Hello,

We supply science kits to schools and need a small solar-powered toy car that pupils of about ten build themselves in one lesson and then race across a smooth floor or playground in direct sun. We expect to sell 100,000 a year.

It should set off by itself in full sun and reach about 1 m/s on the level. It only has to run straight ahead. There is to be no battery. Our other solar experiments all run at 1 V and 0.08 W in full sun, and the car should too, so that pupils can compare readings.

The finished car has to fit a compartment in our storage trays, 90 mm long, 80 mm wide and 35 mm high, and weigh no more than 25 g. Use is dry.

Pupils have simple hand tools. They should not have to solder, use wet glue or adjust anything by feel, because one badly set car in a class costs the teacher the lesson. They like to add flags and card bodies, which we supply on 2 mm craft sticks, so please give them places to plug these in.

Expect rough handling: a hand pressing on the middle of the car with 50 N, and knocks of 15 N against the side of a wheel. It must pass EN 71-1 for this age group.

We are aiming at a factory cost of 1.50 euros for the complete set of parts. Materials, processes and suppliers are up to you.

Kind regards

The designer's answer:

**Eighty milliwatts and what they must move**

1. **Running load.** At the 25 g limit the car weighs 0.25 N. I allow 2% of that for bearings and treads, so it needs 4.9 mN at the floor. On 30 mm wheels that is 0.074 mN m. Friction decides this design more than strength does.

2. **Panel.** Two silicon cells in series give about 1 V. Two of 26 × 9.5 mm catch 0.49 W at 1,000 W/m², so 0.08 W asks for 16% efficiency, which ordinary cells reach. A bought 30 × 25 mm panel under epoxy holds them.

3. **Motor.** A cored motor cogs, and a weak supply may not pull it off its magnetic rest. I choose a 6 × 15 mm coreless motor, which draws about 60 mA stalled against the panel's 80 mA. Less 9 mA for its own friction, at 0.77 mN m/A, it gives 0.039 mN m.

4. **Ratio.** Driving the axle directly gives 0.039 / 15 = 2.6 mN, too little to start. A belt with 0.1 N in each strand loses 0.2 N × 0.2 × 0.4 mm = 0.016 mN m at the motor shaft, over a third of the torque. One open spur stage, 8 teeth to 36, gives 0.039 × 4.5 × 0.88 = 0.15 mN m. That is twice the need at the weight limit.

**Where everything sits**

5. **Motor across the car.** Placed lengthwise, it would need a crown gear, and the axle's 0.6 mm of end play would take over half of the 1 mm working depth of module 0.5 teeth. Across the car, end play only slides the gear along the pinion. The pinion is 5 mm long and overlaps the 1.5 mm gear by 2.0 mm inside and 1.5 mm outside.

6. **Panel beside the motor.** Above the motor it would need posts and more fasteners. The length limit doesn't force that, so both lie on one 60 × 40 mm deck with the axles 50 mm apart.

7. **30 mm wheels.** The gear is 18.6 mm across and clears the floor by 15 − 9.3 = 5.7 mm. A 20 mm wheel would leave 0.7 mm.

**One moulding instead of brackets**

8. **Chassis.** Screwed-on axle brackets would add pieces, screws and work. The cost aim decides for one ABS moulding with four bearing lugs, a motor seat and 2 mm holes for craft sticks. Eleven holes stay open on the finished car. Panel and leads can't be left to the eye, as a stray lead stops a car that pushes with only 10 mN. Six low stops therefore place the panel, 0.2 mm clear of its board, and two hooks hold the leads. Each hook's lip leaves 0.5 mm over the deck, so a 0.6 mm lead snaps under it.

9. **Plain bearings.** The chassis and what it carries weigh about 11 g. Dry steel in ABS therefore costs about 0.1 N × 0.3 × 1 mm = 0.03 mN m. The stall torque is five times that, so ball bearings, which cost far more, aren't needed. The bores are 2.2 mm on 2 mm axles.

10. **Axles.** With 50 N on the middle, each wheel carries 12.5 N. At the gear side the lever to the lug is 10.3 mm, so a 2 mm axle sees 129 / 0.785 = 164 MPa. A side knock gives 15 × 13.8 / 0.785 = 264 MPa. C45 steel yields at 340 MPa or more and stands both.

**Keeping the gears 11 mm apart without adjustment**

11. **Motor seat.** The can lies in a V moulded with the lugs, so the tool sets the gear centres. A moulded snap ring would relax with time and let the motor wander. A 0.3 mm steel strap, with a saddle of 5.9 mm on the 6 mm can, presses it into the V. The screws simply seat the strap's feet on the deck.

12. **Bearing play.** The chassis hangs on its axles, which run at the tops of the bores. I set the bores 0.1 mm low so that the running centres are 11.0 mm. Lifting the car opens them to 11.15 mm.

13. **Teeth.** Eight plain teeth would be badly undercut. A profile shift of +0.4 on the pinion and −0.4 on the gear thickens them and keeps the centres, with a contact ratio of 1.16. The pinion is PA6 and the gear acetal, a pair that runs dry.

**Wheels that set their own position**

14. **One-piece wheels.** Full stall push is 0.15 / 15 = 10 mN, and the driven wheels carry about 0.1 N. A friction coefficient of 0.1 is enough, so separate rubber tyres aren't needed. The wheels are PP with a moulded tread.

15. **Blind hubs.** Each wheel is pushed on until the axle's end meets the floor of its bore. Axle length then fixes the end play at about 0.6 mm, however hard a pupil pushes, and no wire end is exposed. The axles are 64 mm and, with the gear, 65 mm.

**Making 100,000 sets**

- Chassis: ABS, injection moulded, parted at the deck's underside, with a slide each side for the lug bores. Two pins through the deck form the undersides of the lead hooks, which adds to the tool.
- Wheels: PP, injection moulded, parted at the tread's crown. The outer tread rows are 0.25 mm lower so that both halves release.
- Gear, pinion and three spacers: acetal, PA6 and LDPE mouldings. The gear's hub serves as the fourth spacer.
- Axles: nickel-plated C45 wire, cut and pointed. Both lengths share the same tools.
- Motor clamp: DC01 strip, stamped, formed and nickel-plated.
- Tape pad: double-sided foam, die cut.
- Bought: panel, motor with leads, two M2 × 5 screws with locking patch, two M2 nuts.

**Building it in a lesson**

1. The leads come on the motor and are soldered to the panel before packing. The longer axle is packed with its gear and one wheel on, so the axles can't be confused.
2. Slide the clamp over the motor. Press the pinion on with a flat tool until it is flush with the shaft's tip.
3. Lay the motor in its V and fit the screws and nuts. This comes before the axle, which passes about 0.35 mm below one nut.
4. Pass both axles through the lugs, start the spacers and push on the remaining wheels.
5. Stick down the tape between the side stops. Snap both leads under the two hooks, then press the panel down between its stops, with the longer lead under it, clear of the tape.

For service, pull off the wheel and spacer opposite the gear and draw out the drive axle, which covers one nut. The screws then release the motor. The leads have no plugs, so motor and panel are replaced together.

**Check against the brief**

- Size, 90 × 80 × 35 mm: met, at 80.2 × 69.2 × 30 mm with play.
- Mass, 25 g: met by estimate, at 21 g.
- Supply, 1 V and 0.08 W: met by the panel's rating, but not by the running car, which at 1 m/s takes 1 V × 43 mA, or about 0.04 W. Question for the buyer: is it enough that the panel matches the other experiments? Another motor winding is no cure: one that needs the panel's full 80 mA to keep the car rolling has almost nothing more to start it with.
- Starting and 1 m/s: to be tested. With the axle at 640 rpm, the motor's back-EMF of 0.23 V leaves (1 − 0.23) / 18 ohm = 43 mA, or about 0.10 mN m at the axle, against 0.074 mN m plus a little air drag. That is for a smooth floor; a playground's drag is still to be measured.
- 50 N on the middle: to be tested. Spread over 30 mm, it gives 438 / 24 = 18 MPa across the deck's middle holes, with more at their edges. The hand also presses on the panel, whose board spans about 12 mm between the solder beads and the tape.
- 15 N side knock: met by calculation in the axle, with 264 MPa against 340, and in a wheel spoke, with about 25 MPa against 30 for PP if one takes it all. Not shown at the lugs: the deck covers only 1.6 mm of their 2.4 mm, so a root sees about 15 × (3.05 + 2.4) / 2.13 = 38 MPa if a spacer's lower edge does the pushing, and ABS yields at about 40. The deck must be widened to cover them fully, which gives 17 MPa.
- No soldering, wet glue or adjustment: met for motor, gears, wheels and panel. Two hooks hold the leads away from wheels, gears and stick holes, but their grip is to be tested with pupils. The longer lead's last stretch, under the panel, is still kept off the tape by eye; laid across it, it weakens the panel's hold. A low rib on the deck must guide it before release. Wheel push-on force, estimated at 45 N, is to be tested with pupils.
- Places for craft sticks: eleven, but how well a 2 mm hole grips a 2 mm stick is to be tested. The leads pass clear of all eleven.
- EN 71-1: to be tested. The screw ends stand 1.1 mm below their nuts.
- Running straight: to be tested. Play in the lugs lets an axle skew by 0.2 / 39.2, or 0.3°, which steers the car round a radius of 50 × 39.2 / 0.2 mm = 9.8 m. If cars veer like that, the bores must be tighter.
- Building in one lesson: to be tested. It takes a cross-head driver, a 4 mm socket and a flat tool.
- No battery: met.
- 1.50 euros: not costed; quotes for 100,000 sets must settle it, panel and motor first. The single chassis moulding, plain bearings, one-piece wheels and shared axle wire serve it.

Some weak spots stay open. Stall push is only about 5% of the car's weight, so a rubbing wheel, or a stray lead that was left out of its hooks, stops it. If pupils' trial cars show this, the leads must be shorter, with the hooks moved to suit, and the wheels need more room. A spacer may mould loose, but it stays trapped between lug and hub. A full 50 N on one corner gives about 660 MPa in an axle and can bend it. Unless the buyer rules that load out, the axles must be 2 mm spring wire, which yields above 1,000 MPa.

design.py (build123d, millimetres) builds the pieces and their assembly, and ends with product, the parts list, where each made piece names the folder of its shop programs. Its other words: bodies: what moves as one, the first standing still; joins: how the copies of a body hold; joints: a tree, each at 0 in the pose drawn; flexible: thin and springy; couples: gears, screws, belts and cables; rolls: how it runs on the floor; cables: drawn only; order: each copy with the way it comes from, and how far; show: about six seconds of the product at work; along: threaded on before the wire is fixed; yearly: how many are made in a year; spec: the ratings, loads, sizes and flows of such a product; drives: what moves each axis.

FILE: design.py
"""Miniature solar car kit: a panel feeds a coreless motor, which drives one axle through a spur stage."""
from math import acos, asin, atan, atan2, cos, degrees, pi, radians, sin, sqrt, tan

from build123d import *


DRAFT = 1
LEAD_IN = 0.3

# Axles: smooth 2 mm wire. Wheels and gear slide on square over a guide bore, and grip with a short tight land at its far end
AXLE_D, AXLE_Y = 2, 25
GUIDE_BORE, TIGHT_BORE, LAND_RAMP = 2.02, 1.95, 0.2
WHEEL_LAND, GEAR_LAND = 1.7, 1  # each goes on with about 45 N
END_GAP = 0.3  # between each lug and its spacer, with the wheels pushed home on the axle's ends

# Wheel, from the tyre's open edge outward
WHEEL_D, TYRE_W, TYRE_BORE = 30, 8.2, 27.6
TREAD_ROWS, TREAD_BLOCKS, TREAD_STEP = 4, 80, 0.25
GROOVE_W, GROOVE_FLOOR, GROOVE_DEPTH = 0.5, 0.3, 0.22
SHOULDER_R, SIDEWALL_T = 0.4, 1
SIPES, SIPE_L, SIPE_W, SIPE_DEPTH, SIPE_SLANT, SIPE_CIRCLE = 60, 2, 0.4, 0.12, 45, 26.6  # sidewall pattern
FACE_D, WHEEL_W, FACE_T = 24, 9, 1.2
SPOKES, SPOKE_W, WINDOW_IN, WINDOW_OUT, WINDOW_R = 6, 2.3, 5, 10, 0.7  # outer face
DIMPLE_D, DIMPLE_CIRCLE, RING_D, RING_W, ORNAMENT_DEPTH = 0.9, 7.2, 4.3, 0.4, 0.25  # outer face
HUB_D, HUB_OUT = 5, 1
HUB_BORE_L, ROOT_R = 8.2, 0.5  # the axle's end seats on the bore's floor
WHEEL_RIB_T, WHEEL_RIB_AT_HUB, WHEEL_RIB_AT_TYRE = 1.1, 4.5, 2  # a rib behind each spoke, and its heights over the web

SPACER_D, SPACER_L = 4.8, 2.7

# Spur stage, 4.5 to 1
MODULE = 0.5
PRESSURE_ANGLE, BACKLASH, ROOT_CLEARANCE = 20, 0.15, 0.2
PROFILE_SHIFT = 0.4  # plus on the pinion and minus on the gear, for a contact ratio of 1.16
PINION_TEETH, GEAR_TEETH = 8, 36
PINION_D, PINION_L, GEAR_D, GEAR_T = 5.2, 5, 18.6, 1.5
PINION_BORE, RIB_D, RIB_W, RIBS = 0.9, 0.72, 0.3, 3  # crush ribs grip the motor's smooth shaft, and the bore between them takes what they shed
RIB_GUIDE_D, RIB_LAND = 0.82, 1.2  # the ribs only guide the shaft up to a short land, which goes on with about 14 N
GEAR_HUB_D, GEAR_HUB_L, GEAR_BOSS_D, GEAR_BOSS_L = 4.6, 1.8, 4, 0.4
GATE_WELL_D, GATE_WELL_DEPTH = 3.6, 0.2  # keeps the gate's pip below the hub's end
CENTRES = MODULE * (PINION_TEETH + GEAR_TEETH) / 2
RATIO = GEAR_TEETH / PINION_TEETH

# Coreless motor 6 x 15, measured back from the can's front face
MOTOR_D, MOTOR_L, CAP_T, CAN_EDGE_R, MOTOR_CHAMFER = 6, 15, 0.5, 0.4, 0.1
NOSE_D, NOSE_L = 1.8, 0.6
SHAFT_D, SHAFT_OUT = 0.8, 7
MOTOR_X, MOTOR_Y = -17.5, -17.5
POST_R, MOTOR_ROLL = 1.8, 40
STAKES, STAKE_W, STAKE_L, STAKE_DEPTH = 2, 0.7, 0.7, 0.2
CAN_T, CAN_FRONT_T = 0.25, 0.5
SLEEVE_L, BUSH_D, BUSH_L, BUSH_PLAY = 10.5, 1.4, 1.2, 0.04
MAGNET_D, MAGNET_FROM, MAGNET_L = 4.2, 1.2, 9
WINDING_D, WINDING_T, WINDING_FROM, WINDING_L = 5.2, 0.35, 1, 10.7
COMMUTATOR_D, COMMUTATOR_L, DISC_T = 1.3, 2, 0.9
CAP_SPIGOT_L, CAP_ROOM_D, CAP_FLOOR = 2.2, 4.6, 1
BRUSH_D, BRUSH_L, BRUSH_AT = 0.15, 2.8, 13

# Chassis, with the deck's top at its origin
DECK_W, DECK_L, DECK_T, DECK_CORNER, DECK_EDGE = 40, 60, 2, 1, 0.5
DECK_HOLE_D, HOLE_X, INNER_HOLE_X = 2, 14, 8
SCREW_PITCH, SCREW_CLEARANCE_D, END_HOLE_Y = 10, 2.2, 27.5
SCREW_YS = (MOTOR_Y - SCREW_PITCH / 2, MOTOR_Y + SCREW_PITCH / 2)
SCREW_HOLES = [(-HOLE_X, y) for y in SCREW_YS]  # opened to clear M2
HOLE_YS = (0, *(end * y for y in (*SCREW_YS, END_HOLE_Y) for end in (-1, 1)))
HOLE_GRID = [(side * x, y) for x, y in [*((HOLE_X, y) for y in HOLE_YS), (INNER_HOLE_X, MOTOR_Y)] for side in (-1, 1)]
KEYHOLE_D, SLOT_W = 6.5, 2
LUG_W, LUG_T, LUG_OUT = 5, 2.4, 0.8
LUG_BORE = 2.2  # running fit on the 2 mm wire
LUG_X = DECK_W / 2 + LUG_OUT
CRADLE_L, CRADLE_W, CRADLE_H, CRADLE_FLANK = 6, 4.8, 0.9, 35  # a V under the clamp's band, which lays the motor parallel to the axle
CRADLE_LIFT = 0.1  # the can lies on the V's flanks alone, this far over the deck
MOTOR_H = MOTOR_D / 2 + CRADLE_LIFT
# The chassis rides on the axles, so the gears stand at their true centres with the axle at the top of its bores
MESH_RISE = sqrt(CENTRES**2 - (AXLE_Y + MOTOR_Y) ** 2) + (LUG_BORE - AXLE_D) / 2
AXLE_DROP = MESH_RISE - MOTOR_H

# Motor clamp and its M2 fasteners
CLAMP_T, BAND_W, CLAMP_BEND_R = 0.3, 7, 0.15
FOOT_W, CLAMP_SPAN, FOOT_R, EAR_H, EAR_R = 9.5, 15, 1, 0.9, 0.4
CLAMP_HOLE_PITCH = 4.5
CLAMP_X = -HOLE_X + CLAMP_HOLE_PITCH / 2
NIP = 0.05  # the saddle springs onto the can by this much a side, and presses it into the V by as much once the feet seat on the deck
SADDLE_D = MOTOR_D - 2 * NIP
CLAMP_LEAN = 8  # the legs lean in under the can, clear of the screws' heads
SCREW_D, THREAD_PITCH, HEAD_D, HEAD_H = 2, 0.4, 3.5, 1.3
HEAD_CROWN_R, HEAD_EDGE_R, RECESS_D, RECESS_W, RECESS_DEPTH = 0.9, 0.2, 2.1, 0.5, 1
SCREW_L, NUT_AF, NUT_H = 5, 4, 1.6

# Solar panel, with the underside of its board at its origin
PANEL_W, PANEL_L, PANEL_T, BOARD_T = 25, 30, 2.5, 0.8
PANEL_X, PANEL_Y = -4.2, 5.6
RESIN_ROLL = 3
CELL_W, CELL_L, CELL_T, CELL_PITCH = 9.5, 26, 0.3, 10.5
FINGERS, FINGER_PITCH, FINGER_W, FINGER_T = 6, 1.5, 0.15, 0.05
RIBBON_W, RIBBON_T = 1, 0.1
RIBBON_Y = (RIBBON_W - CELL_L) / 2
TERMINAL_X, BEAD_D, BEAD_R = 10.6, 2.4, 0.7
TAPE_L, TAPE_W, TAPE_T, TAPE_R, TAPE_Y = 26.5, 10, 1, 0.5, 11
LEAD_D = 0.6

# Moulded on the deck: stops that place the panel, and hooks that each hold both leads
STOP_GAP, STOP_W, STOP_L, STOP_TAPE_GAP = 0.2, 1.2, 3, 0.5
HOOK_L, HOOK_T, HOOK_ROOM, HOOK_H = 2, 1, 1.8, 1
HOOK_LIP, HOOK_MOUTH = 0.4, 0.5  # a lead snaps in under the lip
LEAD_HOOKS = [Location((6, -26, 0), (0, 0, 180)), Location((11, -20, 0), (0, 0, -90))]  # both open toward the inside of the leads' loop

# Places in the car
AXLE_Z = WHEEL_D / 2
DECK_Z = AXLE_Z + AXLE_DROP
MOTOR_Z = AXLE_Z + MESH_RISE
PANEL_Z = DECK_Z + TAPE_T
MESH_ANGLE = degrees(atan2(AXLE_Y + MOTOR_Y, MESH_RISE))
SPACER_X = LUG_X + END_GAP
GEAR_X = -SPACER_X - GEAR_BOSS_L
WHEEL_X = SPACER_X + SPACER_L + HUB_OUT
GEAR_WHEEL_X = GEAR_X - GEAR_T - GEAR_HUB_L - HUB_OUT  # the gear's hub is this wheel's spacer
HUB_FLOOR = HUB_BORE_L - HUB_OUT
AXLE_L = 2 * (WHEEL_X + HUB_FLOOR)  # 64, from floor to floor
GEAR_AXLE_L = WHEEL_X - GEAR_WHEEL_X + 2 * HUB_FLOOR  # 65

UP = (Align.CENTER, Align.CENTER, Align.MIN)
DOWN = (Align.CENTER, Align.CENTER, Align.MAX)
SLOPE = tan(radians(DRAFT))


def bore_section(z0, *outline):
    """Half section of a bore that opens at z0 and follows the points (radius, z)."""
    with BuildSketch(Plane.XZ) as section:
        Polygon((0, z0), *outline, (0, outline[-1][1]), align=None)
    return section.sketch


def grip_bore(guide_d, tight_d, z0, z1, land, *end):
    """From the mouth at z0: lead-in, guide, and a tight land that ends at z1."""
    guide, tight = guide_d / 2, tight_d / 2
    return bore_section(z0, (guide + LEAD_IN, z0), (guide, z0 + LEAD_IN), (guide, z1 - land - LAND_RAMP), (tight, z1 - land), (tight, z1), *end)


def gear_outline(teeth, shift, tip_d, thinning=0):
    """Shifted involute teeth with round roots, relieved where the mating tips sweep through; one tooth points along +x."""
    alpha = radians(PRESSURE_ANGLE)
    pitch_r, depth = MODULE * teeth / 2, MODULE * (1 - shift)
    base_r, tip_r, work_r = pitch_r * cos(alpha), tip_d / 2, pitch_r - depth
    root_r = work_r - ROOT_CLEARANCE
    thickness = MODULE * (pi / 2 + 2 * shift * tan(alpha)) - thinning

    def half_angle(r):
        roll = acos(min(base_r / r, 1))
        involute = thickness / 2 / pitch_r + tan(alpha) - alpha - tan(roll) + roll
        run = sqrt(r**2 - work_r**2)
        undercut = (thickness / 2 + depth * tan(alpha) + run) / pitch_r - atan(run / work_r)
        return min(involute, undercut)

    def point(r, angle):
        return r * cos(angle), r * sin(angle)

    radii = [work_r + (tip_r - work_r) * k / 10 for k in range(11)]
    with BuildSketch() as outline:
        with BuildLine():
            for k in range(teeth):
                middle, pitch = 2 * pi * k / teeth, 2 * pi / teeth
                rising = Spline(*[point(r, middle - half_angle(r)) for r in radii])
                falling = Spline(*[point(r, middle + half_angle(r)) for r in radii])
                ThreePointArc(rising @ 1, point(tip_r, middle), falling @ 1)
                ThreePointArc(falling @ 0, point(root_r, middle + pitch / 2), point(work_r, middle + pitch - half_angle(work_r)))
        make_face()
    return outline.sketch


def make_chassis():
    """The deck, with its lugs bored from outside as the axles' plain bearings."""
    with BuildPart() as chassis:
        add(deck_with_lugs())
        for side in (-1, 1):
            with Locations(*[Plane((side * LUG_X, y, -AXLE_DROP), z_dir=(side, 0, 0)) for y in (-AXLE_Y, AXLE_Y)]):
                CounterSinkHole(LUG_BORE / 2, LUG_BORE / 2 + LEAD_IN, LUG_T, 90)
    return chassis.part


def deck_with_lugs():
    """Deck with its kit holes, a keyhole, the motor's cradle, the panel's stops, two lead hooks and four solid lugs."""
    with BuildPart() as chassis:
        with BuildSketch(Plane.XY.offset(-DECK_T)):
            RectangleRounded(DECK_W, DECK_L, DECK_CORNER)
        extrude(amount=DECK_T, taper=DRAFT)
        fillet(chassis.edges().group_by(Axis.Z)[-1], DECK_EDGE)
        with BuildSketch():
            with Locations((0, MOTOR_Y)):
                Circle(KEYHOLE_D / 2)
                Rectangle(SLOT_W, DECK_L / 2, align=(Align.CENTER, Align.MAX))
        extrude(amount=-DECK_T, taper=DRAFT, mode=Mode.SUBTRACT)
        with Locations(*HOLE_GRID):
            Hole(DECK_HOLE_D / 2, DECK_T)
        with Locations(*SCREW_HOLES):
            Hole(SCREW_CLEARANCE_D / 2, DECK_T)
        with Locations((CLAMP_X, MOTOR_Y)):
            add(cradle())
        add(panel_stops())
        with Locations(*[spot * Location((0, -HOOK_LIP / 2, 0)) for spot in LEAD_HOOKS]):  # windows for the pins that form the hooks' undersides
            Box(HOOK_L, HOOK_ROOM + HOOK_LIP, DECK_T, align=DOWN, mode=Mode.SUBTRACT)
        with Locations(*LEAD_HOOKS):
            add(lead_hook())
        add(lugs())
        roots = chassis.edges().filter_by(Axis.Y).filter_by_position(Axis.Z, -DECK_T - 0.01, -DECK_T + 0.01)
        fillet(roots.filter_by(lambda e: abs(abs(e.center().X) - LUG_X + LUG_T) < 0.01), ROOT_R)
    return chassis.part


def cradle():
    """Two chocks, whose flanks touch the can; the motor lies along x."""
    flank = radians(CRADLE_FLANK)
    apex = MOTOR_H - MOTOR_D / 2 / cos(flank)
    with BuildPart() as chocks:
        with BuildSketch():
            Rectangle(CRADLE_L, CRADLE_W)
        extrude(amount=CRADLE_H, taper=3 * DRAFT)
        with BuildSketch(Plane.YZ):
            Polygon((0, apex), *[(side * MOTOR_D, apex + MOTOR_D * tan(flank)) for side in (1, -1)], align=None)
        extrude(amount=CRADLE_L, both=True, mode=Mode.SUBTRACT)
    return chocks.part


def panel_stops():
    """Six stops as high as the board's top; the four at its sides also bracket the tape."""
    with BuildPart() as stops:
        with BuildSketch():
            with Locations((PANEL_X, TAPE_Y)), GridLocations(PANEL_W + 2 * STOP_GAP + STOP_W, TAPE_W + 2 * STOP_TAPE_GAP + STOP_L, 2, 2):
                Rectangle(STOP_W, STOP_L)
            with Locations((PANEL_X, PANEL_Y)), GridLocations(0, PANEL_L + 2 * STOP_GAP + STOP_W, 1, 2):
                Rectangle(STOP_L, STOP_W)
        extrude(amount=TAPE_T + BOARD_T, taper=DRAFT)
    return stops.part


def lead_hook():
    """A hook over two leads that run side by side along x; its post stands at +y."""
    side, top = HOOK_ROOM / 2, HOOK_H + HOOK_T
    tip = -side - HOOK_LIP
    with BuildPart() as hook:
        with BuildSketch(Plane.YZ):
            Polygon((side, 0), (side + HOOK_T, 0), (side + HOOK_T, top), (tip, top),
                    (tip, HOOK_MOUTH), (-side, HOOK_MOUTH), (-side, HOOK_H), (side, HOOK_H), align=None)
        extrude(amount=HOOK_L / 2, both=True)
    return hook.part


def lugs():
    """The four bearing lugs, drafted downward from the deck's underside."""
    height = AXLE_DROP - DECK_T + LUG_W / 2
    nose_r = LUG_W / 2 - (AXLE_DROP - DECK_T) * SLOPE
    with BuildPart() as lug:
        with BuildSketch(Plane.XY.offset(-DECK_T)):
            with Locations((LUG_X - LUG_T / 2, AXLE_Y)):
                Rectangle(LUG_T, LUG_W)
        extrude(amount=-height, taper=DRAFT)
        with BuildSketch(Plane.YZ):  # round nose
            with Locations((AXLE_Y, -AXLE_DROP)):
                Rectangle(2 * LUG_W, LUG_W, align=(Align.CENTER, Align.MAX))
                Circle(nose_r, mode=Mode.SUBTRACT)
        extrude(amount=LUG_X, mode=Mode.SUBTRACT)
        mirror(about=Plane.XZ)
        mirror(about=Plane.YZ)
    return lug.part


def tread_groove():
    """One groove across one row of the tread, narrowing toward the crown; +x is outward."""
    floor, mouth = GROOVE_FLOOR / 2, GROOVE_W - GROOVE_FLOOR / 2
    with BuildPart() as groove:
        with BuildSketch():
            Polygon((-GROOVE_DEPTH, -floor), (GROOVE_DEPTH, -mouth), (GROOVE_DEPTH, mouth), (-GROOVE_DEPTH, floor), align=None)
        extrude(amount=TYRE_W / TREAD_ROWS, taper=DRAFT)
    return groove.part


def spoke_rib():
    """A rib that hangs from the web at z = 0 and runs along +x, from within the hub into the tyre."""
    start, end = AXLE_D, (TYRE_BORE + SIDEWALL_T / 2) / 2
    with BuildPart() as rib:
        with BuildSketch(Plane.YZ.offset(start)):
            Trapezoid(WHEEL_RIB_T, WHEEL_RIB_AT_HUB, 90 - DRAFT, rotation=180, align=(Align.CENTER, Align.MIN))
        extrude(amount=end - start)
        with BuildSketch(Plane.XZ):
            Polygon((start, -WHEEL_RIB_AT_HUB), (end, -WHEEL_RIB_AT_HUB), (end, -WHEEL_RIB_AT_TYRE), align=None)
        extrude(amount=WHEEL_RIB_T, both=True, mode=Mode.SUBTRACT)
    return rib.part


def make_wheel():
    """A cup with a block tread, a raised face with six ribbed spokes, and a hub that grips the axle and seats on its end."""
    r, row, crown = WHEEL_D / 2, TYRE_W / TREAD_ROWS, TYRE_W / 2
    low, web, floor = r - TREAD_STEP, WHEEL_W - FACE_T, TYRE_W - SIDEWALL_T
    groove = tread_groove()
    with BuildPart() as wheel:
        with BuildSketch(Plane.XZ) as section:
            Polygon(
                (0, -HUB_OUT), (HUB_D / 2, -HUB_OUT), (HUB_D / 2 + (web + HUB_OUT) * SLOPE / 2, web),
                (FACE_D / 2 - FACE_T, web), (FACE_D / 2 - FACE_T / 2, floor), (TYRE_BORE / 2 - floor * SLOPE, floor), (TYRE_BORE / 2, 0),
                (low - row * SLOPE, 0), (low, row), (r - row * SLOPE, row), (r, crown),
                (r - row * SLOPE, crown + row), (low, crown + row), (low - row * SLOPE, TYRE_W),
                (FACE_D / 2 + (WHEEL_W - TYRE_W) * 5 * SLOPE, TYRE_W), (FACE_D / 2, WHEEL_W), (0, WHEEL_W), align=None)
            corners = section.vertices()
            fillet([corners.filter_by(lambda v: abs(v.Y - y) < 1e-6).sort_by(Axis.X)[-1] for y in (TYRE_W, floor)], SHOULDER_R)
            fillet(section.vertices().filter_by(lambda v: abs(v.Y - web) < 1e-6), ROOT_R)
        revolve(axis=Axis.Z)
        with Locations((0, 0, web)), PolarLocations(0, SPOKES):
            add(spoke_rib())
        seat = (AXLE_D / 2 - LEAD_IN, HUB_FLOOR)
        revolve(grip_bore(GUIDE_BORE, TIGHT_BORE, -HUB_OUT, HUB_FLOOR - LEAD_IN, WHEEL_LAND, seat), Axis.Z, mode=Mode.SUBTRACT)

        # Spoked face
        with BuildSketch(Plane.XY.offset(WHEEL_W)) as windows:
            Circle(WINDOW_OUT)
            RegularPolygon(WINDOW_IN, SPOKES, major_radius=False, mode=Mode.SUBTRACT)
            with PolarLocations(WINDOW_OUT / 2 + 1, SPOKES):
                Rectangle(WINDOW_OUT, SPOKE_W, mode=Mode.SUBTRACT)
            fillet(windows.vertices(), WINDOW_R)
        extrude(amount=-FACE_T, taper=3 * DRAFT, mode=Mode.SUBTRACT)
        with BuildSketch(Plane.XY.offset(WHEEL_W)):
            Circle(RING_D / 2)
            Circle(RING_D / 2 - RING_W, mode=Mode.SUBTRACT)
            with PolarLocations(DIMPLE_CIRCLE / 2, SPOKES, 180 / SPOKES):
                Circle(DIMPLE_D / 2)
        extrude(amount=-ORNAMENT_DEPTH, mode=Mode.SUBTRACT)

        # Sidewall sipes, and the staggered tread: the outer rows lie below the middle rows' grooves, so all draw away from the crown
        with BuildSketch(Plane.XY.offset(TYRE_W)):
            with PolarLocations(SIPE_CIRCLE / 2, SIPES):
                Rectangle(SIPE_L, SIPE_W, rotation=SIPE_SLANT)
        extrude(amount=-SIPE_DEPTH, mode=Mode.SUBTRACT)
        rows = ((0, 0, low), (row, 0, r), (TYRE_W - row, 180, r), (TYRE_W, 180, low))
        with Locations(*[Location((0, 0, z), (flip, 0, n * 180 / TREAD_BLOCKS)) * spot
                         for n, (z, flip, top) in enumerate(rows) for spot in PolarLocations(top, TREAD_BLOCKS)]):
            add(groove, mode=Mode.SUBTRACT)
    return wheel.part


def make_axle(length=AXLE_L):
    with BuildPart() as axle:
        Cylinder(AXLE_D / 2, length)
        chamfer(axle.edges().filter_by(GeomType.CIRCLE), LEAD_IN)
    return axle.part


def make_gear_axle():
    """Longer than the free axle by what the gear takes more than a spacer."""
    return make_axle(GEAR_AXLE_L)


def make_spacer():
    r = TIGHT_BORE / 2
    with BuildPart() as spacer:
        with BuildSketch():
            Circle(SPACER_D / 2)
        extrude(amount=SPACER_L, taper=DRAFT / 2)
        revolve(bore_section(0, (r + LEAD_IN, 0), (r, LEAD_IN), (r, SPACER_L - LEAD_IN), (r + LEAD_IN, SPACER_L)), Axis.Z, mode=Mode.SUBTRACT)
    return spacer.part


def make_spur_gear():
    """A thin gear with a long hub toward the wheel and a thrust boss toward the lug."""
    top = GEAR_T + GEAR_HUB_L
    well = [(GATE_WELL_D / 2, top - GATE_WELL_DEPTH), (GATE_WELL_D / 2 + GATE_WELL_DEPTH / 2, top)]
    with BuildPart() as gear:
        extrude(gear_outline(GEAR_TEETH, -PROFILE_SHIFT, GEAR_D, BACKLASH), GEAR_T)
        with BuildSketch(Plane.XY.offset(GEAR_T)):
            Circle(GEAR_HUB_D / 2)
        extrude(amount=GEAR_HUB_L, taper=DRAFT)
        with BuildSketch():
            Circle(GEAR_BOSS_D / 2)
        extrude(amount=-GEAR_BOSS_L, taper=DRAFT)
        revolve(grip_bore(GUIDE_BORE, TIGHT_BORE, -GEAR_BOSS_L, top - GATE_WELL_DEPTH, GEAR_LAND, *well), Axis.Z, mode=Mode.SUBTRACT)
    return gear.part


def make_pinion():
    """Long enough to stay in mesh through the axle's end play."""
    with BuildPart() as pinion:
        extrude(gear_outline(PINION_TEETH, PROFILE_SHIFT, PINION_D), PINION_L)
        with BuildSketch():
            Circle(PINION_BORE / 2)
            with PolarLocations(PINION_BORE / 2, RIBS):
                Rectangle(PINION_BORE / 2, RIB_W, mode=Mode.SUBTRACT)
        extrude(amount=PINION_L, mode=Mode.SUBTRACT)
        revolve(grip_bore(RIB_GUIDE_D, RIB_D, 0, PINION_L, RIB_LAND), Axis.Z, mode=Mode.SUBTRACT)
    return pinion.part


def make_motor_clamp():
    """A saddle over the motor, with two holes in each foot; the motor lies along x."""
    inner, outer, lean = SADDLE_D / 2, SADDLE_D / 2 + CLAMP_T, radians(CLAMP_LEAN)

    def leg_y(r, z):
        return r / cos(lean) - (MOTOR_H - z) * tan(lean)

    with BuildPart() as clamp:
        with BuildSketch(Plane.YZ) as section:
            Rectangle(CLAMP_SPAN, CLAMP_T, align=(Align.CENTER, Align.MIN))
            for r, mode in ((outer, Mode.ADD), (inner, Mode.SUBTRACT)):
                y, z = r * cos(lean), MOTOR_H - r * sin(lean)
                with BuildLine():
                    Polyline((-y, z), (-leg_y(r, 0), 0), (leg_y(r, 0), 0), (y, z))
                    ThreePointArc((y, z), (0, MOTOR_H + r), (-y, z))
                make_face(mode=mode)
            for r, z, radius in ((outer, CLAMP_T, CLAMP_BEND_R), (inner, 0, CLAMP_BEND_R + CLAMP_T)):
                fillet(section.vertices().filter_by(lambda v: abs(abs(v.X) - leg_y(r, z)) + abs(v.Y - z) < 1e-6), radius)
        extrude(amount=FOOT_W / 2, both=True)
        with BuildSketch(Plane.XZ) as side:  # the band is narrower than the feet, which end in small ears
            Rectangle(FOOT_W, EAR_H, align=(Align.CENTER, Align.MIN))
            Rectangle(BAND_W, 2 * MOTOR_D, align=(Align.CENTER, Align.MIN))
            fillet(side.vertices().group_by(Axis.Y)[1], EAR_R)
        extrude(amount=CLAMP_SPAN, both=True, mode=Mode.INTERSECT)
        fillet(clamp.edges().filter_by(Axis.Z).filter_by(lambda e: abs(e.center().Y) > CLAMP_SPAN / 2 - 1e-6), FOOT_R)
        with GridLocations(CLAMP_HOLE_PITCH, SCREW_PITCH, 2, 2):
            Hole(SCREW_CLEARANCE_D / 2)
    return clamp.part


def make_tape_pad():
    with BuildPart() as pad:
        with BuildSketch():
            RectangleRounded(TAPE_L, TAPE_W, TAPE_R)
        extrude(amount=TAPE_T)
    return pad.part


def make_screw():
    """M2 cross-recessed pan head screw with the small head of JIS B 1111."""
    with BuildPart() as screw:
        Cylinder(HEAD_D / 2, HEAD_H, align=UP)
        fillet(screw.edges().sort_by(Axis.Z)[-1], HEAD_CROWN_R)
        fillet(screw.edges().sort_by(Axis.Z)[0], HEAD_EDGE_R)
        Cylinder(SCREW_D / 2, SCREW_L, align=DOWN)
        chamfer(screw.edges().sort_by(Axis.Z)[0], LEAD_IN)
        with BuildSketch(Plane.XZ):
            with Locations((0, HEAD_H)):
                Trapezoid(RECESS_D, RECESS_DEPTH, 55, rotation=180, align=(Align.CENTER, Align.MIN))
        wing = extrude(amount=RECESS_W / 2, both=True, mode=Mode.SUBTRACT)
        add(wing, rotation=(0, 0, 90), mode=Mode.SUBTRACT)
    return screw.part


def make_nut():
    """ISO 4032 M2"""
    with BuildPart() as nut:
        with BuildSketch():
            RegularPolygon(NUT_AF / 2, 6, major_radius=False)
            Circle(SCREW_D / 2, mode=Mode.SUBTRACT)
        extrude(amount=NUT_H)
        with BuildSketch(Plane.XZ):
            Polygon((0, 0), (NUT_AF / 2, 0), (NUT_AF / 2 + NUT_H / 2 / tan(radians(30)), NUT_H / 2), (NUT_AF / 2, NUT_H), (0, NUT_H), align=None)
        revolve(axis=Axis.Z, mode=Mode.INTERSECT)
    return nut.part


# The bought motor: shaft along +z, the can's front face at z = 0

def ring(outer_d, inner_d, z):
    with BuildSketch(Plane.XY.offset(z)) as section:
        Circle(outer_d / 2)
        Circle(inner_d / 2, mode=Mode.SUBTRACT)
    return section.sketch


def stakes(r):
    """The dents by which the can's rim grips the cap, where they sink below the radius r."""
    rim = CAP_T - MOTOR_L
    with BuildPart() as dents:
        with BuildSketch(Plane.YZ):
            Polygon((r - STAKE_DEPTH, rim), (r + CAN_T / 2, rim), (r + CAN_T / 2, rim + STAKE_L), (r, rim + STAKE_L), align=None)
        dent = extrude(amount=STAKE_W / 2, both=True)
        with PolarLocations(0, STAKES):
            add(dent)
    return dents.part


def make_motor_can():
    """Drawn steel can, the magnet's return path, staked over the cap."""
    with BuildPart() as can:
        Cylinder(MOTOR_D / 2, MOTOR_L - CAP_T, align=DOWN)
        fillet(can.edges().sort_by(Axis.Z)[-1], CAN_EDGE_R)
        with Locations((0, 0, -CAN_FRONT_T)):
            Cylinder(MOTOR_D / 2 - CAN_T, MOTOR_L, align=DOWN, mode=Mode.SUBTRACT)
        Hole(NOSE_D / 2)
        add(stakes(MOTOR_D / 2 - CAN_T))
        add(stakes(MOTOR_D / 2), mode=Mode.SUBTRACT)
    return can.part


def make_motor_sleeve():
    """Fixed in the can's front; it carries the magnet outside and the bushes inside."""
    with BuildPart() as sleeve:
        extrude(ring(NOSE_D, BUSH_D, NOSE_L), -NOSE_L - SLEEVE_L)
        chamfer(sleeve.edges().group_by(Axis.Z)[-1].sort_by(SortBy.RADIUS)[-1], MOTOR_CHAMFER)
    return sleeve.part


def make_motor_bush():
    with BuildPart() as bush:
        extrude(ring(BUSH_D, SHAFT_D + BUSH_PLAY, 0), -BUSH_L)
    return bush.part


def make_motor_magnet():
    with BuildPart() as magnet:
        extrude(ring(MAGNET_D, NOSE_D, -MAGNET_FROM), -MAGNET_L)
    return magnet.part


def make_motor_winding():
    """Self-supporting copper basket that turns between magnet and can."""
    with BuildPart() as winding:
        extrude(ring(WINDING_D, WINDING_D - 2 * WINDING_T, -WINDING_FROM), -WINDING_L)
    return winding.part


def make_motor_commutator():
    """A disc that carries the winding, and the barrel that the brushes ride on."""
    back = -WINDING_FROM - WINDING_L
    with BuildPart() as commutator:
        extrude(ring(WINDING_D - 2 * WINDING_T, SHAFT_D, back), DISC_T)
        extrude(ring(COMMUTATOR_D, SHAFT_D, back), -COMMUTATOR_L)
    return commutator.part


def make_motor_shaft():
    with BuildPart() as shaft:
        with Locations((0, 0, SHAFT_OUT)):
            Cylinder(SHAFT_D / 2, SHAFT_OUT + MOTOR_L - CAP_FLOOR - BUSH_PLAY, align=DOWN)
        chamfer(shaft.edges().filter_by(GeomType.CIRCLE), MOTOR_CHAMFER)
    return shaft.part


def make_motor_brush():
    """A post that takes the lead, and a wire spring that lies against the commutator."""
    slant = asin((COMMUTATOR_D + BRUSH_D) / 2 / POST_R)
    with BuildPart() as brush:
        with Locations((POST_R, 0, -MOTOR_L)):
            Cylinder(LEAD_D / 2, MOTOR_L - BRUSH_AT + BRUSH_D, align=UP)
        with BuildSketch(Plane((POST_R, 0, -BRUSH_AT), z_dir=(-cos(slant), sin(slant), 0))):
            Circle(BRUSH_D / 2)
        extrude(amount=BRUSH_L)
    return brush.part


def make_motor_cap():
    """Closes the can, holds the brushes and takes the shaft's end thrust."""
    with BuildPart() as cap:
        with Locations((0, 0, -MOTOR_L)):
            Cylinder(MOTOR_D / 2, CAP_T, align=UP)
            Cylinder(MOTOR_D / 2 - CAN_T, CAP_T + CAP_SPIGOT_L, align=UP)
        chamfer(cap.edges().sort_by(Axis.Z)[0], MOTOR_CHAMFER)
        with Locations((0, 0, CAP_FLOOR - MOTOR_L)):
            Cylinder(CAP_ROOM_D / 2, MOTOR_L, align=UP, mode=Mode.SUBTRACT)
        with PolarLocations(0, 2):
            add(make_motor_brush(), mode=Mode.SUBTRACT)
        add(stakes(MOTOR_D / 2 - CAN_T), mode=Mode.SUBTRACT)
    return cap.part


# The bought solar panel: two cells in series under poured epoxy

CELL_TOP = BOARD_T + CELL_T
CELL_SPOTS = [(side * CELL_PITCH / 2, 0, BOARD_T) for side in (-1, 1)]
RIBBON_OVER, RIBBON_UNDER = CELL_TOP + FINGER_T + RIBBON_T / 2, BOARD_T - RIBBON_T / 2
CELL_GAP = CELL_PITCH - CELL_W


def ribbon_section(x0, z0, x1, z1, x2=None):
    """A tinned ribbon that runs from x0 to x1 at height z0, drops to z1 and may run on to x2."""
    with BuildSketch(Plane.XZ.offset(-RIBBON_Y)) as section:
        with Locations(((x0 + x1) / 2, z0)):
            Rectangle(abs(x1 - x0), RIBBON_T)
        with Locations((x1, (z0 + z1) / 2)):
            Rectangle(RIBBON_T, z0 - z1 + RIBBON_T)
        if x2:
            with Locations(((x1 + x2) / 2, z1)):
                Rectangle(abs(x2 - x1), RIBBON_T)
    return section.sketch


def terminal(side, height):
    """A ribbon from one cell through the board to the solder bead that takes a lead."""
    with BuildPart() as part:
        extrude(ribbon_section(side * CELL_GAP / 2, height, side * TERMINAL_X, 0), RIBBON_W / 2, both=True)
        with Locations((side * TERMINAL_X, RIBBON_Y, 0)):
            Cylinder(BEAD_D / 2, TAPE_T, align=DOWN)
        fillet(part.edges().sort_by(Axis.Z)[0], BEAD_R)
    return part.part


def make_plus_terminal():
    """From the back of the left cell."""
    return terminal(-1, RIBBON_UNDER)


def make_minus_terminal():
    """From the lit face of the right cell."""
    return terminal(1, RIBBON_OVER)


def make_link_ribbon():
    """From the lit face of the left cell to the back of the right one."""
    reach = (CELL_PITCH + CELL_W) / 2
    with BuildPart() as ribbon:
        extrude(ribbon_section(-reach, RIBBON_OVER, 0, RIBBON_UNDER, reach), RIBBON_W / 2, both=True)
    return ribbon.part


def make_solar_cell():
    with BuildPart() as cell:
        Box(CELL_W, CELL_L, CELL_T, align=UP)
    return cell.part


def make_collector_grid():
    """The cell's front contact: silver fingers on a bus bar."""
    with BuildPart() as grid:
        with BuildSketch(Plane.XY.offset(CELL_T)):
            with GridLocations(FINGER_PITCH, 0, FINGERS, 1):
                Rectangle(FINGER_W, CELL_L)
            with Locations((0, RIBBON_Y)):
                Rectangle(CELL_W, RIBBON_W)
        extrude(amount=FINGER_T)
    return grid.part


def make_panel_board():
    with BuildPart() as board:
        Box(PANEL_W, PANEL_L, BOARD_T, align=UP)
        add([make_plus_terminal(), make_link_ribbon(), make_minus_terminal()], mode=Mode.SUBTRACT)
    return board.part


def make_panel_resin():
    """Poured epoxy, which rolls off to the board's four edges."""
    with BuildPart() as resin:
        for plane, half, mode in ((Plane.XZ, PANEL_W / 2, Mode.ADD), (Plane.YZ, PANEL_L / 2, Mode.INTERSECT)):
            with BuildSketch(plane):
                with BuildLine():
                    Line((half, BOARD_T), (0, BOARD_T))
                    Line((0, PANEL_T), (half - RESIN_ROLL, PANEL_T))
                    TangentArc((half - RESIN_ROLL, PANEL_T), (half, BOARD_T), tangent=(1, 0))
                    mirror(about=Plane.YZ)
                make_face()
            extrude(amount=PANEL_L, both=True, mode=mode)
        with Locations(*CELL_SPOTS):
            add([make_solar_cell(), make_collector_grid()], mode=Mode.SUBTRACT)
        add([make_link_ribbon(), make_minus_terminal()], mode=Mode.SUBTRACT)
    return resin.part


LEFT, RIGHT = (0, -90, 0), (0, 90, 0)

if __name__ == "__main__":
    wheel, spacer, screw, nut = make_wheel(), make_spacer(), make_screw(), make_nut()
    bush, brush, cell, grid = make_motor_bush(), make_motor_brush(), make_solar_cell(), make_collector_grid()
    motor = Location((MOTOR_X, MOTOR_Y, MOTOR_Z), (0, -90, MOTOR_ROLL))
    panel = Location((PANEL_X, PANEL_Y, PANEL_Z))
    assembly = Compound(children=[
        Location((0, 0, DECK_Z)) * make_chassis(),  # Chassis-1
        Location(((WHEEL_X + GEAR_WHEEL_X) / 2, -AXLE_Y, AXLE_Z), RIGHT) * make_gear_axle(),  # Gear axle-1
        Location((0, AXLE_Y, AXLE_Z), RIGHT) * make_axle(),  # Axle-1
        Location((GEAR_X, -AXLE_Y, AXLE_Z), (0, -90, MESH_ANGLE + 180 / GEAR_TEETH)) * make_spur_gear(),  # Spur gear-1
        Location((MOTOR_X - SHAFT_OUT + PINION_L, MOTOR_Y, MOTOR_Z), (0, -90, MESH_ANGLE)) * make_pinion(),  # Pinion-1
        Location((SPACER_X, -AXLE_Y, AXLE_Z), RIGHT) * spacer,  # Spacer-1
        Location((-SPACER_X, AXLE_Y, AXLE_Z), LEFT) * spacer,  # Spacer-2
        Location((SPACER_X, AXLE_Y, AXLE_Z), RIGHT) * spacer,  # Spacer-3
        Location((GEAR_WHEEL_X, -AXLE_Y, AXLE_Z), LEFT) * wheel,  # Wheel-1
        Location((WHEEL_X, -AXLE_Y, AXLE_Z), RIGHT) * wheel,  # Wheel-2
        Location((-WHEEL_X, AXLE_Y, AXLE_Z), LEFT) * wheel,  # Wheel-3
        Location((WHEEL_X, AXLE_Y, AXLE_Z), RIGHT) * wheel,  # Wheel-4
        Location((CLAMP_X, MOTOR_Y, DECK_Z)) * make_motor_clamp(),  # Motor clamp-1
        *[Location((x, y, DECK_Z + CLAMP_T)) * screw for x, y in SCREW_HOLES],  # Screw
        *[Location((x, y, DECK_Z - DECK_T - NUT_H)) * nut for x, y in SCREW_HOLES],  # Nut
        motor * make_motor_can(),  # Motor can-1
        motor * make_motor_sleeve(),  # Motor sleeve-1
        *[motor * Location((0, 0, z)) * bush for z in (NOSE_L, BUSH_L - SLEEVE_L)],  # Motor bush
        motor * make_motor_magnet(),  # Motor magnet-1
        motor * make_motor_cap(),  # Motor cap-1
        *[motor * Location((0, 0, 0), (0, 0, turn)) * brush for turn in (0, 180)],  # Motor brush
        motor * make_motor_shaft(),  # Motor shaft-1
        motor * make_motor_commutator(),  # Motor commutator-1
        motor * make_motor_winding(),  # Motor winding-1
        Location((PANEL_X, TAPE_Y, DECK_Z)) * make_tape_pad(),  # Tape pad-1
        panel * make_panel_board(),  # Panel board-1
        *[panel * Location(spot) * cell for spot in CELL_SPOTS],  # Solar cell
        *[panel * Location(spot) * grid for spot in CELL_SPOTS],  # Collector grid
        panel * make_plus_terminal(),  # Plus terminal-1
        panel * make_link_ribbon(),  # Link ribbon-1
        panel * make_minus_terminal(),  # Minus terminal-1
        panel * make_panel_resin(),  # Panel resin-1
    ])

MOTOR = "coreless DC motor 6 x 15, 1 V 60 mA, 18 ohm, with leads"
RATED_TORQUE, STALL_TORQUE = 0.000095, 0.00015
PANEL = "solar panel 30 x 25, 1 V 80 mA"
ROTOR = ["Motor shaft-1", "Motor commutator-1", "Motor winding-1"]
STATOR = ["Motor can-1", "Motor sleeve-1", "Motor bush-1", "Motor bush-2", "Motor magnet-1", "Motor cap-1", "Motor brush-1", "Motor brush-2"]
PANEL_PARTS = ["Panel board-1", "Solar cell-1", "Solar cell-2", "Collector grid-1", "Collector grid-2", "Plus terminal-1", "Link ribbon-1", "Minus terminal-1", "Panel resin-1"]

POST_Y, POST_Z = POST_R * sin(radians(MOTOR_ROLL)), POST_R * cos(radians(MOTOR_ROLL))
CAP_X, BEAD_Y, BEAD_Z = MOTOR_X + MOTOR_L, PANEL_Y + RIBBON_Y, DECK_Z + TAPE_T / 2


def lead(post, loop, bead_x):
    """A lead from a brush post, through a slack loop (x, y, height over the deck), to a solder bead."""
    start = Vector(CAP_X, MOTOR_Y + post * POST_Y, MOTOR_Z + post * POST_Z)
    points = [start, *(Vector(x, y, DECK_Z + h) for x, y, h in loop), Vector(bead_x, BEAD_Y, BEAD_Z)]
    legs = [(b - a).normalized() for a, b in zip(points, points[1:])]
    ways = [Vector(1, 0, 0), *((a + b).normalized() for a, b in zip(legs, legs[1:])), legs[-1]]
    return {"d": LEAD_D, "finish": "#eeebc8 plastic", "through": [["chassis", list(p), list(way)] for p, way in zip(points, ways)]}


# Both leads run side by side through the two hooks; the plus lead then crosses under the panel, behind the tape
PLUS_LOOP = [(0.2, -16.9, 4.4), (2, -19, 3.4), (2.4, -22, 2.1), (2.9, -24.5, 1.1), (4, -25.6, 0.5), (6, -25.6, 0.5), (8, -25.6, 0.5),
             (9.9, -24.4, 0.5), (10.6, -22, 0.5), (10.6, -20, 0.5), (10.6, -18, 0.5), (10, -14.8, 0.5), (8, -11.6, 0.5),
             (4.4, -9.5, 0.5), (0, -8.3, 0.5), (-6, -7.3, 0.5)]
MINUS_LOOP = [(-0.3, -19.7, 1.7), (0.9, -22.6, 1.5), (2.2, -25.3, 0.9), (4, -26.4, 0.5), (6, -26.4, 0.5), (8, -26.4, 0.5),
              (10.6, -24.8, 0.5), (11.4, -22, 0.5), (11.4, -20, 0.5), (11.4, -18, 0.5), (10.9, -14, 0.5), (9.2, -10.4, 0.5)]

product = {
    "name": "Miniature solar car kit",
    "yearly": 100000,
    "pieces": {
        "Chassis": {"folder": "chassis", "material": "ABS", "finish": "#62e83e plastic"},
        "Wheel": {"folder": "wheel", "material": "PP", "finish": "black plastic"},
        "Axle": {"folder": "axle", "material": "steel C45", "finish": "nickel"},
        "Gear axle": {"folder": "gear_axle", "material": "steel C45", "finish": "nickel"},
        "Spur gear": {"folder": "spur_gear", "material": "acetal (POM)", "finish": "white plastic"},
        "Pinion": {"folder": "pinion", "material": "PA6", "finish": "white plastic"},
        "Spacer": {"folder": "spacer", "material": "LDPE", "finish": "clear #e4e8e0"},
        "Motor clamp": {"folder": "motor_clamp", "material": "steel DC01", "finish": "nickel", "flexible": True},  # a thin strap that springs onto the can
        "Tape pad": {"folder": "tape_pad", "material": "foam", "finish": "black foam"},  # foam tape with adhesive on both faces
        "Screw": {"bought": "pan head screw M2x5, JIS B 1111, with locking patch", "material": "steel", "finish": "blackened steel", "grams": 0.18,
                  "threads": [{"male": True, "d": SCREW_D, "pitch": THREAD_PITCH, "from": [0, 0, 0], "to": [0, 0, -SCREW_L]}]},
        "Nut": {"bought": "ISO4032 M2", "finish": "blackened steel"},
        "Motor can": {"bought": MOTOR, "material": "steel", "finish": "nickel", "grams": 0.6},
        "Motor sleeve": {"bought": MOTOR, "material": "brass", "finish": "nickel", "grams": 0.09},
        "Motor bush": {"bought": MOTOR, "material": "sintered bronze", "finish": "bronze", "grams": 0.01},
        "Motor magnet": {"bought": MOTOR, "material": "NdFeB", "finish": "nickel", "grams": 0.76},
        "Motor cap": {"bought": MOTOR, "material": "PA6", "finish": "black plastic", "grams": 0.05},
        "Motor brush": {"bought": MOTOR, "material": "silver alloy", "finish": "silver", "grams": 0.006},
        "Motor shaft": {"bought": MOTOR, "material": "stainless steel 420", "finish": "stainless steel", "grams": 0.08},
        "Motor commutator": {"bought": MOTOR, "material": "silver alloy on resin", "finish": "silver", "grams": 0.04},
        "Motor winding": {"bought": MOTOR, "material": "copper", "finish": "copper", "grams": 0.33},
        "Panel board": {"bought": PANEL, "material": "FR4", "finish": "black plastic", "grams": 1.1},  # black solder mask
        "Solar cell": {"bought": PANEL, "material": "silicon", "finish": "#1c2240 plastic", "grams": 0.17},  # blue anti-reflection coat
        "Collector grid": {"bought": PANEL, "material": "silver", "finish": "silver", "grams": 0.01},
        "Plus terminal": {"bought": PANEL, "material": "copper", "finish": "tin", "grams": 0.04},
        "Link ribbon": {"bought": PANEL, "material": "copper", "finish": "tin", "grams": 0.02},
        "Minus terminal": {"bought": PANEL, "material": "copper", "finish": "tin", "grams": 0.04},
        "Panel resin": {"bought": PANEL, "material": "epoxy", "finish": "clear #6a7088", "grams": 1.1},  # colourless; it takes its tint from the cells
    },
    "bodies": {
        "chassis": ["Chassis-1"],
        "drive axle": ["Gear axle-1", "Spur gear-1", "Spacer-1", "Wheel-1", "Wheel-2"],
        "free axle": ["Axle-1", "Spacer-2", "Spacer-3", "Wheel-3", "Wheel-4"],
        "rotor": [*ROTOR, "Pinion-1"],
    },
    "joins": [
        *[[copy, "Gear axle-1", "press"] for copy in ("Spur gear-1", "Spacer-1", "Wheel-1", "Wheel-2")],
        *[[copy, "Axle-1", "press"] for copy in ("Spacer-2", "Spacer-3", "Wheel-3", "Wheel-4")],
        ["Pinion-1", "Motor shaft-1", "press"],
        ["Motor clamp-1", "Motor can-1", "clamp"],
        *[["Tape pad-1", copy, "glue"] for copy in ("Chassis-1", "Panel board-1")],  # the tape's own adhesive
        ["Panel resin-1", "Panel board-1", "glue"],  # poured and cured on the board by the panel's maker
    ],
    "joints": [
        {"name": "drive axle", "type": "hinge", "on": "chassis", "moves": "drive axle", "at": [0, -AXLE_Y, AXLE_Z], "axis": [1, 0, 0]},
        {"name": "free axle", "type": "hinge", "on": "chassis", "moves": "free axle", "at": [0, AXLE_Y, AXLE_Z], "axis": [1, 0, 0]},
        {"name": "motor", "type": "hinge", "on": "chassis", "moves": "rotor", "at": [MOTOR_X, MOTOR_Y, MOTOR_Z], "axis": [1, 0, 0]},
    ],
    # The pinion drives the gear; the drive is rated at the axle, so the motor is listed as its follower
    "couples": [{"follows": "motor", "drive": "drive axle", "ratio": -RATIO, "between": ["Pinion-1", "Spur gear-1"]}],
    # 0.77 mN m/A, less 9 mA for the motor's own friction, through 4.5 to 1 at 88%: 0.15 mN m stalled at 60 mA,
    # 0.095 mN m at 41 mA and 1000 rpm. Lugs and treads take 0.06 mN m on a smooth floor.
    "drives": [{"joint": "drive axle", "by": ["Motor can-1", "Motor shaft-1"], "rated": RATED_TORQUE, "peak": STALL_TORQUE, "speed": 6000}],
    "rolls": {"along": [0, -1, 0], "driven_by": "drive axle",
              "wheels": [["drive axle", "Wheel-1"], ["drive axle", "Wheel-2"], ["free axle", "Wheel-3"], ["free axle", "Wheel-4"]]},
    # One rail: the panel, 1 V and 80 mA in full sun (1.15 V open). It feeds the motor directly, 60 mA when stalled:
    # plus terminal, plus lead, upper brush, winding, lower brush, minus lead, minus terminal.
    # There is no driver, switch, brake or sensor; shade stops the car.
    "cables": [lead(1, PLUS_LOOP, PANEL_X - TERMINAL_X), lead(-1, MINUS_LOOP, PANEL_X + TERMINAL_X)],
    # Nothing is set by feel. The V, moulded with the lugs, fixes the gears' centres, and the clamp follows the can in its holes' play;
    # its screws seat the feet on the deck at 0.04 N m, while a socket still reaches the nuts.
    # A flat punch presses the pinion on until it meets the shaft's tip.
    # Gear and spacers are only started on the axles: each wheel pushes its own ahead until the bore's floor meets the axle's end,
    # which leaves 0.6 of end play. The longer axle is packed with its gear and wheel on, so the two can't be mixed up.
    # The leads come on the motor and are soldered to the panel before it is stuck down.
    # They are snapped under the deck's hooks first, and the stops then place the panel.
    "order": [
        {"put": ["Chassis-1"]},
        {"group": "motor", "steps": [
            {"put": [*STATOR, *ROTOR]},
            {"put": ["Motor clamp-1"], "from": [-1, 0, 0], "travel": 20},
            {"put": ["Pinion-1"], "from": [-1, 0, 0], "travel": 10}]},
        {"put": ["@motor"], "from": [0, 0, 1], "travel": 15},
        {"put": ["Screw-1", "Screw-2"], "from": [0, 0, 1], "travel": 15},
        {"put": ["Nut-1", "Nut-2"], "from": [0, 0, -1], "travel": 10},
        {"group": "geared axle", "steps": [
            {"put": ["Gear axle-1"]},
            {"put": ["Spur gear-1"], "from": [-1, 0, 0], "travel": 15},
            {"put": ["Wheel-1"], "from": [-1, 0, 0], "travel": 15}]},
        {"put": ["@geared axle"], "from": [-1, 0, 0], "travel": 65},
        {"put": ["Spacer-1"], "from": [1, 0, 0], "travel": 15},
        {"put": ["Axle-1"], "from": [-1, 0, 0], "travel": 65},
        {"put": ["Spacer-2"], "from": [-1, 0, 0], "travel": 15},
        {"put": ["Spacer-3"], "from": [1, 0, 0], "travel": 15},
        {"put": ["Wheel-3"], "from": [-1, 0, 0], "travel": 15},
        {"put": ["Wheel-2", "Wheel-4"], "from": [1, 0, 0], "travel": 15},
        {"put": ["Tape pad-1"], "from": [0, 0, 1], "travel": 15},
        {"put": PANEL_PARTS, "from": [0, 0, 1], "travel": 15},
    ],
    "show": [{"move": {"drive axle": 720}, "seconds": 6}],
    "spec": {
        "grams": 21,
        "size": [69, 80, 30], "volts": 1, "watts": 0.08,
        "loads": [
            {"joint": "drive axle", "newton_metres": STALL_TORQUE},  # the motor turns back freely, so a hand on a wheel adds nothing
            {"on": "Chassis-1", "newtons": 50, "way": [0, 0, -1]},  # a child's hand on the deck
            {"on": "Wheel-4", "newtons": 15, "way": [-1, 0, 0], "at": [WHEEL_X + TYRE_W, AXLE_Y, AXLE_Z + TYRE_BORE / 2]},  # a knock on the tyre's side
        ],
    },
}
